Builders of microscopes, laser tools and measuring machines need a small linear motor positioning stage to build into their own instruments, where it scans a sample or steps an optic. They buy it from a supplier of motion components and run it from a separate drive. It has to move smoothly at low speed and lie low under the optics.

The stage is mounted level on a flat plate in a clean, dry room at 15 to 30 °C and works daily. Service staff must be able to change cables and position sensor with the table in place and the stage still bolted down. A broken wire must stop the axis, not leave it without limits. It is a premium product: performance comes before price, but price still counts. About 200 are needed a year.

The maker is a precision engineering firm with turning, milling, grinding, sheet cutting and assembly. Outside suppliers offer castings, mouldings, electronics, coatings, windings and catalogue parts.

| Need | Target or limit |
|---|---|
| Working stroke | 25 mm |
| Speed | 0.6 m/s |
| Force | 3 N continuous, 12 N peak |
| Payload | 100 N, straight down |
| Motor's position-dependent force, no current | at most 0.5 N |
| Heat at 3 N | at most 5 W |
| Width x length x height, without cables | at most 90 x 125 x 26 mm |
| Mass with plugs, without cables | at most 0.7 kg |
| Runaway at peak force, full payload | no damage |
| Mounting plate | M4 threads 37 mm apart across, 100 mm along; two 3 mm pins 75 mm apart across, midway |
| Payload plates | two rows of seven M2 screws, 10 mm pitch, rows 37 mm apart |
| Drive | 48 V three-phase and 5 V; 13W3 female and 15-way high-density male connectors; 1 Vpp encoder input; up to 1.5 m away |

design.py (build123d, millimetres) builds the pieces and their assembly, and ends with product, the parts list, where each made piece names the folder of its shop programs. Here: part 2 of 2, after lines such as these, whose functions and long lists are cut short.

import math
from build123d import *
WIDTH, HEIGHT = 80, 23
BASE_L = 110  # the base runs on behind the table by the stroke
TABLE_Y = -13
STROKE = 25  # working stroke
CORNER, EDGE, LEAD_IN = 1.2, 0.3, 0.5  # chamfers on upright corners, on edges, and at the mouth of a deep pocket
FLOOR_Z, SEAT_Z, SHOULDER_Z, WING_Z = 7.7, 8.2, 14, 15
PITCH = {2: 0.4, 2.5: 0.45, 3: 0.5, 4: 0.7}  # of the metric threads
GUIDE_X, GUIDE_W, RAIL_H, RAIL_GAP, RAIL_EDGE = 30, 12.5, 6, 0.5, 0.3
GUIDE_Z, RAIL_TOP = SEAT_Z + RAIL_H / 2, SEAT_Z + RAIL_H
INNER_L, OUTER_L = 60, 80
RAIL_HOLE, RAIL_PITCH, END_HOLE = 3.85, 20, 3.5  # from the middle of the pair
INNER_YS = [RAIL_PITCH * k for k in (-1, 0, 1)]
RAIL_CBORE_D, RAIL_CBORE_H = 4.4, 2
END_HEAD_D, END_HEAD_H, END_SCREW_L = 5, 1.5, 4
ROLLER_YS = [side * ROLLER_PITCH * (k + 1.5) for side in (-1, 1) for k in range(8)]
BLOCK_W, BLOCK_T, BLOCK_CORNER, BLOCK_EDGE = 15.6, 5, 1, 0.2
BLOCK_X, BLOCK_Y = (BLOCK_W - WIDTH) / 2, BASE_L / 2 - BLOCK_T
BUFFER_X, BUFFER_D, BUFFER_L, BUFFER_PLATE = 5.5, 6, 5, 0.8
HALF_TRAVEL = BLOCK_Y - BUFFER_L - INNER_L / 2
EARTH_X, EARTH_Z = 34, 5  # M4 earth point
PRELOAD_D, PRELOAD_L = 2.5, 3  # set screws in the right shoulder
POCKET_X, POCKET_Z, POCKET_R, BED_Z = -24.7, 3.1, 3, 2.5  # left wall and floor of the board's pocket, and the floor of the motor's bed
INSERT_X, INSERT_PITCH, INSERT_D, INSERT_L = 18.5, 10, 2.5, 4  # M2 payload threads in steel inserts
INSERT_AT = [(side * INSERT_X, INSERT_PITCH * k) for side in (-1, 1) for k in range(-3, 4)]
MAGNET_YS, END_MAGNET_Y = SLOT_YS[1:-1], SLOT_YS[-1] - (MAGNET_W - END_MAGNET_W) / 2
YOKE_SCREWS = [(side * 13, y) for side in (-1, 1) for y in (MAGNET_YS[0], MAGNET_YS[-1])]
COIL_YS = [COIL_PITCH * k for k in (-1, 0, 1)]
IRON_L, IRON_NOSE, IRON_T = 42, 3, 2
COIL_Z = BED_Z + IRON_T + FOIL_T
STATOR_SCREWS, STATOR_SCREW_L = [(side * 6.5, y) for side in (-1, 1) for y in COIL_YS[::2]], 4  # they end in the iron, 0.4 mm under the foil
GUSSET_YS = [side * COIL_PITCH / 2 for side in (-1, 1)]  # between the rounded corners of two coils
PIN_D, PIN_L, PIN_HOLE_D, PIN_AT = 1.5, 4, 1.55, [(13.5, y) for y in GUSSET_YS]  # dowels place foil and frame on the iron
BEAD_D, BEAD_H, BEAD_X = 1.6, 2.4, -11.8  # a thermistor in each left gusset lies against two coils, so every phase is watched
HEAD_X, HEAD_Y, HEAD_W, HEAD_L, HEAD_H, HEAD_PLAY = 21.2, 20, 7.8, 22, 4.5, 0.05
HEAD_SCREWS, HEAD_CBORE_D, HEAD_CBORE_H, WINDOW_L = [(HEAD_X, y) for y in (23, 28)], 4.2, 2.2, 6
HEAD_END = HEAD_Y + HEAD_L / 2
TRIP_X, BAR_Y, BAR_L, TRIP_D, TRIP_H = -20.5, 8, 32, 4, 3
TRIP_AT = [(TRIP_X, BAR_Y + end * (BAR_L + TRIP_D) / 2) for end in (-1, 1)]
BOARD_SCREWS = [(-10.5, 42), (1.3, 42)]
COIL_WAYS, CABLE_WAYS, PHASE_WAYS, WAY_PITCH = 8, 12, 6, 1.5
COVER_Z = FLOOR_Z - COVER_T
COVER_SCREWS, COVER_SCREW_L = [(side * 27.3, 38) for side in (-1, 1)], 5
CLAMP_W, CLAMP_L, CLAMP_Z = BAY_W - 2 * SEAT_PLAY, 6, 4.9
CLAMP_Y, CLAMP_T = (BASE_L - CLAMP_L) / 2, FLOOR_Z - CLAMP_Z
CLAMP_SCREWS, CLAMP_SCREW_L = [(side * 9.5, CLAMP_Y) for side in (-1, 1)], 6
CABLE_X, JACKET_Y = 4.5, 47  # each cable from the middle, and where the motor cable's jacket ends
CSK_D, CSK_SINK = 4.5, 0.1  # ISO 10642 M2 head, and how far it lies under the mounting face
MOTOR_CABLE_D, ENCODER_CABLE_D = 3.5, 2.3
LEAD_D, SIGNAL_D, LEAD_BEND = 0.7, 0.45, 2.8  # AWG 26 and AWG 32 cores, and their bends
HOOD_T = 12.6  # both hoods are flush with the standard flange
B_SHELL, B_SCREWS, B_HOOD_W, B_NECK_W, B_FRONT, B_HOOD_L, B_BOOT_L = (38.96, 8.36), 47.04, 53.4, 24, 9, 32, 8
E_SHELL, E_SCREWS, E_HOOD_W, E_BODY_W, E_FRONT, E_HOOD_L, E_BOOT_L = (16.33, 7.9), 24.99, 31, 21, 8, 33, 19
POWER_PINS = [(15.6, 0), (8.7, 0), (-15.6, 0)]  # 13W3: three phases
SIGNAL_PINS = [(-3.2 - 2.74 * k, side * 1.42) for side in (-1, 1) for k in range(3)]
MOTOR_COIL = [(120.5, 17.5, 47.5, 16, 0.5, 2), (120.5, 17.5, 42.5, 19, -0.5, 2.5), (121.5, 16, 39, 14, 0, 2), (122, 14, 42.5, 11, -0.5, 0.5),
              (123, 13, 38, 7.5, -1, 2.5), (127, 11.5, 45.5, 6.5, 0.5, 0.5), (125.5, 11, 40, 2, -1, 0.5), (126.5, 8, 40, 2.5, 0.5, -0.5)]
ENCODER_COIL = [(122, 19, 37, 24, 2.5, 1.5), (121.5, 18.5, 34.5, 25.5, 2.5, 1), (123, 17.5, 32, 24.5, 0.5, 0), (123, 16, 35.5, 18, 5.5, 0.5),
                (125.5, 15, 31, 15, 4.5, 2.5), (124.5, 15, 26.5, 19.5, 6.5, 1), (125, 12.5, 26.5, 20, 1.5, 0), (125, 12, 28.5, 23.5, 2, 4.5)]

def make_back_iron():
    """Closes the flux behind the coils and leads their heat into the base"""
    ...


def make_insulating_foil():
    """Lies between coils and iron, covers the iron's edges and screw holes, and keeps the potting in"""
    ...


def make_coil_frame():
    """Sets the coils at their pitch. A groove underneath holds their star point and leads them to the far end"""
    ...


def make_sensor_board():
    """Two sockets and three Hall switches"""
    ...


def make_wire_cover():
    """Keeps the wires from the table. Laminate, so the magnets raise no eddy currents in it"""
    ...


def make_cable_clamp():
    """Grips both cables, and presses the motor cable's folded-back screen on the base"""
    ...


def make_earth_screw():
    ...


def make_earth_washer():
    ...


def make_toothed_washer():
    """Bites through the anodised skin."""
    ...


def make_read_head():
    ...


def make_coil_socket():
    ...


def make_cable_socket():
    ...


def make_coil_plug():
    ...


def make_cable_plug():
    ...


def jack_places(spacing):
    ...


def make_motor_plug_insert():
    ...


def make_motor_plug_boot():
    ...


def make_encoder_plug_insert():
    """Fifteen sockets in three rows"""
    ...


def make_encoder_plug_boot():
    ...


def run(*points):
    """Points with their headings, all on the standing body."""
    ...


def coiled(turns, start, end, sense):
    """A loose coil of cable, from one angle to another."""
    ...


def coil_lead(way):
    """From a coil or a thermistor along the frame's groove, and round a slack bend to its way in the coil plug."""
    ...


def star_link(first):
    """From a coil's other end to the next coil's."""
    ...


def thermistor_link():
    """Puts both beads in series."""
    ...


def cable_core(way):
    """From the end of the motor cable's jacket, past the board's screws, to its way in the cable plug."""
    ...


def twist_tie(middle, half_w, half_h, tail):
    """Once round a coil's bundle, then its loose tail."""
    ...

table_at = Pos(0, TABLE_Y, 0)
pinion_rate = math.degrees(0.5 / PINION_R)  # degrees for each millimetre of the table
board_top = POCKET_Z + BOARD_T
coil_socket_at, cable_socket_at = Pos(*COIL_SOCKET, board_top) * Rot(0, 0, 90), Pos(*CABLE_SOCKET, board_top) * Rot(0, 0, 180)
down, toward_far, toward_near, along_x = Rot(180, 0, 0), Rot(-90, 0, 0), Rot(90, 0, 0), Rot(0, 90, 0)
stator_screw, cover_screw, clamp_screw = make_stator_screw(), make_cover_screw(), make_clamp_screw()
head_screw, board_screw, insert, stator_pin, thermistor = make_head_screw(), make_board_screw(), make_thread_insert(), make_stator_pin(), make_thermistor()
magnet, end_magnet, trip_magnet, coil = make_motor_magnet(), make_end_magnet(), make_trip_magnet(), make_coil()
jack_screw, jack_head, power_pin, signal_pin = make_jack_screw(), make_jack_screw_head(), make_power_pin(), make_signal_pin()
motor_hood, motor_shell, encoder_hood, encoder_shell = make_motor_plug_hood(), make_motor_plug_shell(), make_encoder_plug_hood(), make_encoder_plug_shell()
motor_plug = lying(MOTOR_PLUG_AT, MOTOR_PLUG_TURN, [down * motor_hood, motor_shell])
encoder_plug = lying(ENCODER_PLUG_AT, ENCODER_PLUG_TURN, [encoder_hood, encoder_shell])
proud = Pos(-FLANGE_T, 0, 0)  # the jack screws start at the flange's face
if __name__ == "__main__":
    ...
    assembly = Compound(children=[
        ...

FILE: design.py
        *[table_at * Pos(x, y, SEAT_Z) * trip_magnet for x, y in TRIP_AT],  # Trip magnet
        Pos(0, 0, BED_Z) * make_back_iron(),  # Back iron-1
        *[Pos(x, y, BED_Z + EDGE) * stator_pin for x, y in PIN_AT],  # Stator pin
        Pos(0, 0, BED_Z + IRON_T) * make_insulating_foil(),  # Insulating foil-1
        Pos(0, 0, COIL_Z) * make_coil_frame(),  # Coil frame-1
        *[Pos(0, y, COIL_Z) * coil for y in COIL_YS],  # Coil
        *[Pos(BEAD_X, y, COIL_Z) * thermistor for y in GUSSET_YS],  # Thermistor
        *[Pos(x, y, CSK_SINK) * down * stator_screw for x, y in STATOR_SCREWS],  # Stator screw
        Pos(HEAD_X, HEAD_Y, POCKET_Z) * make_read_head(),  # Read head-1
        *[Pos(x, y, POCKET_Z + HEAD_H - HEAD_CBORE_H) * head_screw for x, y in HEAD_SCREWS],  # Head screw
        Pos(0, 0, POCKET_Z) * make_sensor_board(),  # Sensor board-1
        *[Pos(x, y, board_top) * board_screw for x, y in BOARD_SCREWS],  # Board screw
        coil_socket_at * make_coil_socket(),  # Coil socket-1
        coil_socket_at * make_coil_plug(),  # Coil plug-1
        cable_socket_at * make_cable_socket(),  # Cable socket-1
        cable_socket_at * make_cable_plug(),  # Cable plug-1
        Pos(0, 0, COVER_Z) * make_wire_cover(),  # Wire cover-1
        *[Pos(x, y, FLOOR_Z) * cover_screw for x, y in COVER_SCREWS],  # Cover screw
        Location() * make_cable_clamp(),  # Cable clamp-1
        *[Pos(x, y, FLOOR_Z) * clamp_screw for x, y in CLAMP_SCREWS],  # Clamp screw
        Pos(EARTH_X, BASE_L / 2, EARTH_Z) * toward_far * make_toothed_washer(),  # Toothed washer-1
        Pos(EARTH_X, BASE_L / 2 + 0.5, EARTH_Z) * toward_far * make_earth_washer(),  # Earth washer-1
        Pos(EARTH_X, BASE_L / 2 + 1.3, EARTH_Z) * toward_far * make_earth_screw(),  # Earth screw-1
        *[motor_plug * turn * motor_hood for turn in (Location(), down)],  # Motor plug hood
        motor_plug * motor_shell,  # Motor plug shell-1
        motor_plug * make_motor_plug_insert(),  # Motor plug insert-1
        *[motor_plug * Pos(0, y, z) * Rot(0, -90, 0) * power_pin for y, z in POWER_PINS],  # Power pin
        *[motor_plug * Pos(0, y, z) * Rot(0, -90, 0) * signal_pin for y, z in SIGNAL_PINS],  # Signal pin
        *[motor_plug * proud * Location(place) * jack_screw for place in jack_places(B_SCREWS)],  # Motor plug jack screw
        motor_plug * Pos(B_HOOD_L, 0, 0) * along_x * make_motor_plug_boot(),  # Motor plug boot-1
        encoder_plug * encoder_hood,  # Encoder plug hood-1
        encoder_plug * encoder_shell,  # Encoder plug shell-1
        encoder_plug * make_encoder_plug_insert(),  # Encoder plug insert-1
        *[encoder_plug * proud * Location(place) * jack_screw for place in jack_places(E_SCREWS)],  # Encoder plug jack screw
        *[encoder_plug * Pos(E_FRONT, side * (E_SCREWS / 2 + 0.3), 0) * along_x * jack_head for side in (-1, 1)],  # Jack screw head
        *[encoder_plug * Pos(E_HOOD_L - 3.5, side * (E_BODY_W / 2 - 4), HOOD_T / 2 - 1.7) * board_screw for side in (-1, 1)],  # Encoder plug screw
        encoder_plug * Pos(E_HOOD_L, 0, 0) * along_x * make_encoder_plug_boot(),  # Encoder plug boot-1
    ])

    def copies(name, last, first=1):
        return [f"{name}-{k}" for k in range(first, last + 1)]

    def thread(male, d, start, end, pitch=None):
        return {"male": male, "d": d, "pitch": pitch or PITCH[d], "from": list(start), "to": list(end)}

    def screw(name, d, length, material="stainless steel 304", finish="stainless steel"):
        return {"bought": name, "material": material, "finish": finish, "threads": [thread(True, d, (0, 0, 0), (0, 0, -length))]}

    def strong_screw(d, length):
        return screw(f"ISO14579 M{d}x{length} hexalobular cap screw 10.9, zinc flake", d, length, "alloy steel 42CrMo4", "zinc steel")

    def end_threads(length):
        return [thread(False, 2, (END_HOLE, end * length / 2, 0), (END_HOLE, end * (length / 2 - END_SCREW_L - 1), 0)) for end in (-1, 1)]

    def rollers(k):
        return copies("Roller", k * len(ROLLER_YS), (k - 1) * len(ROLLER_YS) + 1)

    def cable_end(place, length):
        return (place * Pos(length, 0, 0)).position, place.position - (place * Pos(1, 0, 0)).position

    GUIDE = "crossed roller guide set 12.5 x 6, sixteen 2 mm rollers, with anti-creep rack and pinion"
    BUFFER = "polyurethane buffer 6 x 5, 90 Shore A, with M2 stud"
    ENCODER = "optical linear encoder read head 5 V, 1 Vpp, with reference mark, gap 0.6 +-0.2, yaw +-1 deg"
    MOTOR_PLUG = "D-sub 13W3 male plug 20 A with die-cast hood"
    ENCODER_PLUG = "D-sub HD15 female encoder interface plug with hood"
    BLACK, ANODISED = "#17181c plastic", "#1c2438 anodised"
    near, far = -HALF_TRAVEL - TABLE_Y, HALF_TRAVEL - TABLE_Y
    UP, DOWN, FAR, NEAR = [0, 0, 1], [0, 0, -1], [0, 1, 0], [0, -1, 0]
    motor_plug_copies = (copies("Motor plug hood", 2) + ["Motor plug shell-1", "Motor plug insert-1", "Motor plug boot-1"] + copies("Power pin", 3)
                         + copies("Signal pin", 6) + copies("Motor plug jack screw", 2))
    encoder_plug_copies = (["Encoder plug hood-1", "Encoder plug shell-1", "Encoder plug insert-1", "Encoder plug boot-1"]
                           + copies("Encoder plug jack screw", 2) + copies("Jack screw head", 2) + copies("Encoder plug screw", 2))
    track_magnets, trip_magnets = copies("Motor magnet", len(MAGNET_YS)) + copies("End magnet", 2), ["Bar magnet-1", *copies("Trip magnet", len(TRIP_AT))]
    yoke_screws = copies("Yoke screw", len(YOKE_SCREWS))
    inner_rails = copies("Inner rail", 2) + copies("Inner rack", 2)
    clamp_ends = [CLAMP_Y + end * CLAMP_L / 2 for end in (-1, 1)]

    product = {
        "name": "Low-profile linear motor stage",
        "yearly": 200,
        "pieces": {
            "Base": {"folder": "base", "material": "aluminium 6061-T6", "finish": ANODISED},
            "Table": {"folder": "table", "material": "aluminium 6061-T6", "finish": ANODISED},
            "Stop block": {"folder": "stop_block", "material": "aluminium 6061-T6", "finish": ANODISED},
            "Magnet yoke": {"folder": "magnet_yoke", "material": "mild steel S235", "finish": "nickel"},
            "Back iron": {"folder": "back_iron", "material": "mild steel S235", "finish": "nickel"},
            "Coil frame": {"folder": "coil_frame", "material": "phenolic laminate", "finish": "#6b4423 plastic"},
            "Insulating foil": {"folder": "insulating_foil", "material": "PET", "finish": "#c98a1c plastic"},
            "Cable clamp": {"folder": "cable_clamp", "material": "aluminium 6061-T6", "finish": ANODISED},
            "Sensor board": {"folder": "sensor_board", "material": "FR4", "finish": "green plastic"},
            "Wire cover": {"folder": "wire_cover", "material": "phenolic laminate", "finish": BLACK},
            "Outer rail": {"bought": GUIDE, "material": "bearing steel 100Cr6", "finish": "steel", "threads": end_threads(OUTER_L)},
            "Inner rail": {"bought": GUIDE, "material": "bearing steel 100Cr6", "finish": "steel", "threads": end_threads(INNER_L) + [
                thread(False, 3, (RAIL_HOLE, y, -RAIL_H / 2), (RAIL_HOLE, y, RAIL_H / 2 - RAIL_CBORE_H)) for y in INNER_YS]},
            "Outer rack": {"bought": GUIDE, "material": "stainless steel 304", "finish": "stainless steel"},
            "Inner rack": {"bought": GUIDE, "material": "stainless steel 304", "finish": "stainless steel"},
            "Cage": {"bought": GUIDE, "material": "acetal (POM)", "finish": BLACK},
            "Pinion": {"bought": GUIDE, "material": "acetal (POM)", "finish": "white plastic"},
            "Roller": {"bought": GUIDE, "material": "bearing steel 100Cr6", "finish": "steel"},
            "Rail end screw": {"bought": GUIDE, "material": "steel C45", "finish": "blackened steel", "threads": [thread(True, 2, (0, 0, 0), (0, 0, -END_SCREW_L))]},
            "Buffer": {"bought": BUFFER, "material": "TPU", "finish": "black rubber"},
            "Buffer stud": {"bought": BUFFER, "material": "stainless steel 304", "finish": "stainless steel", "threads": [thread(True, 2, (0, 0, 0), (0, 0, -BLOCK_T))]},
            "Motor magnet": {"bought": "block magnet NdFeB N48H 20 x 8 x 3, nickel plated", "finish": "nickel", "grams": 3.6},
            "End magnet": {"bought": "block magnet NdFeB N48H 20 x 4 x 3, nickel plated", "finish": "nickel", "grams": 1.8},
            "Bar magnet": {"bought": f"block magnet NdFeB N42 {BAR_L} x {TRIP_D} x {TRIP_H}, nickel plated", "finish": "nickel", "grams": 2.9},
            "Trip magnet": {"bought": f"MAGNET {TRIP_D}x{TRIP_H}"},
            "Coil": {"bought": "linear motor air coil, 135 turns of 0.25 mm self-bonding wire, 3 ohm, 48 V, class F, with PTFE leads", "material": "copper", "finish": "copper", "grams": 4},
            "Thermistor": {"bought": "miniature PTC winding thermistor 100 C, insulated bead 1.6 mm, with PTFE leads", "finish": "#2a4fa0 plastic", "grams": 0.02},
            "Stator pin": {"bought": f"ISO2338 {PIN_D}x{PIN_L}", "finish": "stainless steel"},
            "Scale": {"bought": "glass encoder scale 36 x 4 x 1 with reference mark", "material": "glass", "finish": "chrome", "grams": 0.4},
            "Read head": {"bought": ENCODER, "finish": "aluminium", "grams": 2},
            "Coil socket": {"bought": "Molex Pico-Lock 504050-0891 socket, 8 ways, 2 A a way", "material": "PA6-GF30", "finish": BLACK},
            "Coil plug": {"bought": "Molex Pico-Lock 504051-0801 plug, 8 ways, 2 A a way with AWG 26", "material": "PA6-GF30", "finish": "white plastic"},
            "Cable socket": {"bought": "Molex Pico-Lock 504050-1291 socket, 12 ways, 2 A a way", "material": "PA6-GF30", "finish": BLACK},
            "Cable plug": {"bought": "Molex Pico-Lock 504051-1201 plug, 12 ways, 2 A a way with AWG 26", "material": "PA6-GF30", "finish": "white plastic"},
            "Thread insert": {"bought": "DIN 8140 wire thread insert M2 x 4", "material": "stainless steel 304", "finish": "stainless steel", "threads": [
                thread(True, INSERT_D, (0, 0, 0), (0, 0, -INSERT_L), PITCH[2]), thread(False, 2, (0, 0, 0), (0, 0, -INSERT_L))]},
            "Table screw": strong_screw(3, 10),
            "Block screw": strong_screw(2, 8),
            "Rail screw": strong_screw(2, 8),
            "Yoke screw": screw("ISO14579 M2x8 hexalobular cap screw A2-70", 2, 8),
            "Preload screw": {"bought": f"ISO4026 M{PRELOAD_D}x{PRELOAD_L}"},
            "Stator screw": {"bought": f"ISO10642 M2x{STATOR_SCREW_L}", "finish": "stainless steel"},
            "Head screw": screw("ISO14579 M2x5 hexalobular cap screw A2-70", 2, 5),
            "Cover screw": {"bought": f"ISO10642 M2x{COVER_SCREW_L}", "finish": "stainless steel"},
            "Clamp screw": {"bought": f"ISO10642 M2x{CLAMP_SCREW_L}", "finish": "stainless steel"},
            "Board screw": {"bought": "ISO7045 M2x3", "finish": "stainless steel"},
            "Earth screw": {"bought": "ISO7380 M4x6", "finish": "stainless steel"},
            "Earth washer": {"bought": "ISO7089 M4", "finish": "stainless steel"},
            "Toothed washer": {"bought": "DIN 6797 A 4.3 toothed lock washer A2", "material": "stainless steel 304", "finish": "stainless steel"},
            "Motor plug hood": {"bought": MOTOR_PLUG, "material": "zinc", "finish": "nickel", "grams": 22},
            "Motor plug shell": {"bought": MOTOR_PLUG, "material": "steel DC01", "finish": "nickel"},
            "Motor plug insert": {"bought": MOTOR_PLUG, "material": "PBT-GF30", "finish": "#0a8f72 plastic"},
            "Power pin": {"bought": MOTOR_PLUG, "material": "brass C360", "finish": "gold"},
            "Signal pin": {"bought": MOTOR_PLUG, "material": "brass C360", "finish": "gold"},
            "Motor plug jack screw": {"bought": MOTOR_PLUG, "material": "steel C45", "finish": "nickel"},
            "Motor plug boot": {"bought": MOTOR_PLUG, "material": "PVC", "finish": "#232c48 plastic"},
            "Encoder plug hood": {"bought": ENCODER_PLUG, "material": "zinc", "finish": "nickel", "grams": 28},
            "Encoder plug shell": {"bought": ENCODER_PLUG, "material": "steel DC01", "finish": "nickel"},
            "Encoder plug insert": {"bought": ENCODER_PLUG, "material": "PBT-GF30", "finish": BLACK},
            "Encoder plug jack screw": {"bought": ENCODER_PLUG, "material": "steel C45", "finish": "nickel"},
            "Jack screw head": {"bought": ENCODER_PLUG, "material": "steel C45", "finish": "nickel"},
            "Encoder plug screw": {"bought": ENCODER_PLUG, "material": "steel C45", "finish": "nickel"},
            "Encoder plug boot": {"bought": ENCODER_PLUG, "material": "PVC", "finish": "#232c48 plastic"},
        },
        "bodies": {
            "frame": ["Base-1"],
            "table": ["Table-1", "Magnet yoke-1", "Scale-1", *trip_magnets, *copies("Thread insert", len(INSERT_AT)), *copies("Table screw", 6),
                      *track_magnets, *yoke_screws, *inner_rails, *copies("Rail end screw", 6, 5)],
            "right cage": ["Cage-1", *rollers(1)],
            "left cage": ["Cage-2", *rollers(2)],
            "right pinion": ["Pinion-1"],
            "left pinion": ["Pinion-2"],
        },
        # Coils and thermistors are also potted in their frame with heat-conducting epoxy, and every thread but the earth screw's gets threadlocker
        "joins": [
            *[[name, "Magnet yoke-1", "glue"] for name in track_magnets],
            *[[name, "Back iron-1", "glue"] for name in ["Insulating foil-1", *copies("Stator pin", len(PIN_AT))]],
            *[[name, "Insulating foil-1", "glue"] for name in ["Coil frame-1", *copies("Coil", 3), *copies("Thermistor", len(GUSSET_YS))]],
            *[[name, "Table-1", "glue"] for name in ["Scale-1", *trip_magnets]],
            ["Coil socket-1", "Sensor board-1", "solder"], ["Cable socket-1", "Sensor board-1", "solder"],
            ["Coil plug-1", "Coil socket-1", "snap"], ["Cable plug-1", "Cable socket-1", "snap"],
        ],
        "joints": [
            {"name": "travel", "type": "slide", "on": "frame", "moves": "table", "at": [0, TABLE_Y, GUIDE_Z], "axis": FAR, "range": [near, far]},
            *[joint for name, side in (("right", 1), ("left", -1)) for joint in (
                {"name": f"{name} cage", "type": "slide", "on": "frame", "moves": f"{name} cage", "at": [side * GUIDE_X, TABLE_Y / 2, GUIDE_Z], "axis": FAR,
                 "range": [near / 2, far / 2]},
                {"name": f"{name} pinion", "type": "hinge", "on": f"{name} cage", "moves": f"{name} pinion", "at": [side * GUIDE_X, TABLE_Y / 2, GUIDE_Z], "axis": UP})],
        ],
        # the range runs from buffer to buffer; without current the table slides freely
        "stops": [{"joint": "travel", "at": near, "between": ["Inner rail-2", "Buffer-1"]},
                  {"joint": "travel", "at": far, "between": ["Inner rail-2", "Buffer-2"]}],
        "couples": [couple for name, side, k in (("right", 1, 1), ("left", -1, 2)) for couple in (
            {"follows": f"{name} cage", "drive": "travel", "ratio": 0.5, "between": [f"Cage-{k}", f"Inner rack-{k}"], "unit": True},
            {"follows": f"{name} pinion", "drive": "travel", "ratio": -side * pinion_rate, "between": [f"Pinion-{k}", f"Inner rack-{k}"], "unit": True})],
        # 4.4 to 4.9 N for each ampere RMS: the rated 3 N take 0.7 A and warm the coils by under 30 K; the peak of 12 N takes 2.7 A, for a second
        "drives": [{"joint": "travel", "by": ["Coil-2", "Motor magnet-5"], "rated": 3, "peak": 12, "speed": 600, "brake": False}],
        "tools": [{"on": "Table-1", "at": [0, TABLE_Y, HEIGHT], "payload_kg": 10}],
        "carries": [{"on": ["Table-1"], "newtons": 100}],
        # Electrics. The external drive gives and fuses both rails, limits the peak current's time, and holds the emergency stop, which cuts the 48 V.
        #   48 V, 0.7 A RMS rated, 2.7 A RMS peak with a crest of 3.8 A: the drive's three-phase amplifier > power pins A1 to A3 > motor cable > cable socket
        #     > sensor board > coil socket > coils, whose other ends are linked in star. Each phase has two AWG 26 cores and two ways of each plug
        #     (4 A together) and a track 2 mm wide. There is no brake.
        #   5 V, 30 mA: signal pins 1 and 2 > motor cable > three Hall switches, which return on pins 3 to 5 to the drive's pulled-up inputs.
        #     Both limits are normally closed: a broken core, a lost supply or a lost magnet reads as a limit and stops the axis.
        #   Signal pin 6 > both thermistors in series > ground: a hot coil or a broken lead trips the drive's temperature input.
        #   5 V, 150 mA: the drive's encoder input > encoder plug > encoder cable > read head; they are bought, fitted and changed as one.
        #   Earth: each screen starts at its plug's hood. The motor cable's is folded back under the clamp, whose grooves are left bare; the encoder's
        #     ends at the head's housing. The machine's earth wire goes between the washers of the M4 screw.
        #   Both cables are finished and tested beforehand. They are plugged in while loose, then laid in their open grooves and clamped.
        "cables": [
            *[{"d": LEAD_D if way < PHASE_WAYS else SIGNAL_D, "finish": "white plastic", "through": lead(way)}
              for lead, ways in ((coil_lead, COIL_WAYS), (cable_core, CABLE_WAYS)) for way in range(ways)],
            *[{"d": LEAD_D, "finish": "white plastic", "through": star_link(first)} for first in (0, 1)],
            {"d": SIGNAL_D, "finish": "white plastic", "through": thermistor_link()},
            {"d": MOTOR_CABLE_D, "finish": "#1f2a48 plastic", "through": run(
                ((-CABLE_X, JACKET_Y, CLAMP_Z), FAR), ((-CABLE_X, clamp_ends[1] + 10, CLAMP_Z), FAR),
                ((10, 82, 3), (1, 0, 0)), ((50, 76, 4), (1, -0.3, 0.1)), ((74, 50, 12), (0.3, -1, 0.2)),
                *coiled(MOTOR_COIL, 180, 180 + 7 * 360 - 45, 1), ((84, -5, 1.8), (0, -1, 0)), ((88, -26, 4), (0.3, -1, 0.3)), ((91, -41, 11), (-0.1, -1, 0.5)),
                cable_end(motor_plug, B_HOOD_L + B_BOOT_L))},
            {"d": ENCODER_CABLE_D, "finish": "#a9c4e4 plastic", "through": run(
                ((HEAD_X, HEAD_END, CLAMP_Z), FAR), (((HEAD_X + CABLE_X) / 2, (HEAD_END + clamp_ends[0]) / 2, CLAMP_Z), (-1, 0.08, 0)), ((CABLE_X, clamp_ends[0], CLAMP_Z), FAR),
                ((CABLE_X, clamp_ends[1] + 10, CLAMP_Z), FAR), ((16, 76, 5.5), (1, 0, 0.1)), ((48, 72, 7), (1, -0.2, 0.12)), ((84, 63, 13), (1, -0.2, 0.25)),
                *coiled(ENCODER_COIL, -90, -90 + 7 * 360 + 90, -1), ((138, -28, 23), (-1, -0.7, 0)),
                cable_end(encoder_plug, E_HOOD_L + E_BOOT_L))},
            # no cables, but the twist ties that keep both coils together
            {"d": 1, "finish": BLACK, "through": twist_tie((154.5, 18, 24), 6, 6, [((165, 20, 27), (1, 0, 0)), ((171, 20, 23.5), (1, 0, -0.7)), ((178, 20, 17), (1, 0, -1.2))])},
            {"d": 1, "finish": BLACK, "through": twist_tie((162, 30, 11.5), 9, 11, [((174, 31, 14.5), (1, 0, 0)), ((179, 31, 11), (1, 0, -1))])},
            {"d": 1, "finish": BLACK, "through": twist_tie((74, 49.5, 12), 2.4, 2.4, [((75, 51, 16), (-0.4, 0, 1))])},
        ],
        "order": [
            {"put": ["Base-1"]},
            {"group": "stator", "steps": [
                {"put": ["Back iron-1"]},
                {"put": copies("Stator pin", len(PIN_AT)), "from": UP, "travel": 10},
                *[{"put": [name], "from": UP, "travel": 10} for name in ["Insulating foil-1", "Coil frame-1", *copies("Coil", 3)]],
                {"put": copies("Thermistor", len(GUSSET_YS)), "from": UP, "travel": 10}]},
            {"put": ["@stator"], "from": UP, "travel": 20},
            {"put": copies("Stator screw", 4), "from": DOWN, "travel": 10},
            {"put": ["Read head-1"], "from": UP, "travel": 20},
            {"put": copies("Head screw", len(HEAD_SCREWS)), "from": UP, "travel": 20},
            {"group": "board", "steps": [
                {"put": ["Sensor board-1"]},
                {"put": ["Coil socket-1", "Cable socket-1"], "from": UP, "travel": 10}]},
            {"put": ["@board"], "from": UP, "travel": 20},
            {"put": copies("Board screw", len(BOARD_SCREWS)), "from": UP, "travel": 20},
            {"put": ["Coil plug-1"], "path": [[3.6, 0, 0], [0, 0, 25]]},
            {"put": ["Cable plug-1"], "path": [[0, 3.6, 0], [0, 0, 25]]},
            {"put": ["Cable clamp-1", "Wire cover-1"], "from": UP, "travel": 25},

            {"put": copies("Clamp screw", len(CLAMP_SCREWS)) + copies("Cover screw", len(COVER_SCREWS)), "from": UP, "travel": 25},
            {"put": copies("Outer rail", 2) + copies("Outer rack", 2), "from": UP, "travel": 15},
            # the right rail's screws stay slack until the preload is set, and are then tightened through the table's access holes
            {"put": copies("Rail screw", 8), "from": UP, "travel": 15},
            {"group": "magnet track", "steps": [
                {"put": ["Magnet yoke-1"]},
                {"put": track_magnets, "from": DOWN, "travel": 10}]},
            {"group": "table", "steps": [
                {"put": ["Table-1"]},
                {"put": copies("Thread insert", len(INSERT_AT)), "from": UP, "travel": 10},
                {"put": ["@magnet track"], "from": DOWN, "travel": 15},
                {"put": yoke_screws, "from": DOWN, "travel": 15},
                {"put": ["Scale-1", "Bar magnet-1"], "from": DOWN, "travel": 10},
                {"put": copies("Trip magnet", len(TRIP_AT)), "from": DOWN, "travel": 10},
                # the inner rails go on in open view, and are pressed against the rib while their screws are tightened
                {"put": inner_rails, "from": DOWN, "travel": 15},
                {"put": copies("Table screw", 6), "from": UP, "travel": 15}]},
            # The greased cages are set in the outer rails' grooves with their pinions at the first rail screw, and the table is run on from the near end.
            # It rolls them to their place, and lies in both guides before its magnets reach the iron
            {"put": ["Cage-1", "Pinion-1", *rollers(1)], "path": [[-3, 0, 0], [0, 0, 15]]},
            {"put": ["Cage-2", "Pinion-2", *rollers(2)], "path": [[3, 0, 0], [0, 0, 15]]},
            {"put": ["@table"], "from": NEAR, "travel": 85},
            {"put": [f"Rail end screw-{k}" for k in (1, 4, 5)], "from": NEAR, "travel": 25},
            {"put": [f"Rail end screw-{k}" for k in (2, 3, 6)], "from": FAR, "travel": 45},
            # the preload is set with the base bolted to a flat plate, as it will be in use
            {"put": copies("Preload screw", 4), "from": [1, 0, 0], "travel": 10},
            *[step for k, name, out, inward in ((1, "near stop", NEAR, FAR), (2, "far stop", FAR, NEAR)) for step in (
                {"group": name, "steps": [{"put": [f"Stop block-{k}"]}, {"put": [f"Buffer-{k}", f"Buffer stud-{k}"], "from": inward, "travel": 10}]},
                {"put": [f"@{name}"], "from": out, "travel": 20},
                {"put": copies("Block screw", 2 * k, 2 * k - 1), "from": out, "travel": 15})],
            *[{"put": [name], "from": FAR, "travel": 15} for name in ("Toothed washer-1", "Earth washer-1", "Earth screw-1")],
            {"group": "motor plug", "steps": [
                {"put": motor_plug_copies[1:]},
                {"put": motor_plug_copies[:1], "from": list((motor_plug * Pos(0, 0, 1)).position - motor_plug.position), "travel": 20}]},
            {"put": ["@motor plug"], "from": UP, "travel": 40},
            {"put": encoder_plug_copies, "from": UP, "travel": 40},
        ],
        "show": [{"move": {"travel": 25.5}, "seconds": 1.8}, {"move": {"travel": 0.5}, "seconds": 0.6},
                 *[{"move": {"travel": 0.5 + 6.25 * k}, "seconds": 0.6} for k in range(1, 5)], {"move": {"travel": 0}, "seconds": 1.2}],
        "spec": {"grams": 600,  # an estimate: 0.5 kg for the stage and 0.1 kg for both plugs, without the cables
                 "volts": 48, "watts": 4.4,
                 "work": [{"drive": "travel", "by": "motor", "out": "travel", "travel": STROKE, "newtons": 3, "rated": 3}],
                 "loads": [{"on": "Table-1", "newtons": 100, "way": DOWN, "at": [0, TABLE_Y, HEIGHT]},
                           {"on": "Stop block-1", "newtons": 500, "way": NEAR, "at": [BLOCK_X + BUFFER_X, -BLOCK_Y, GUIDE_Z]}]},
    }
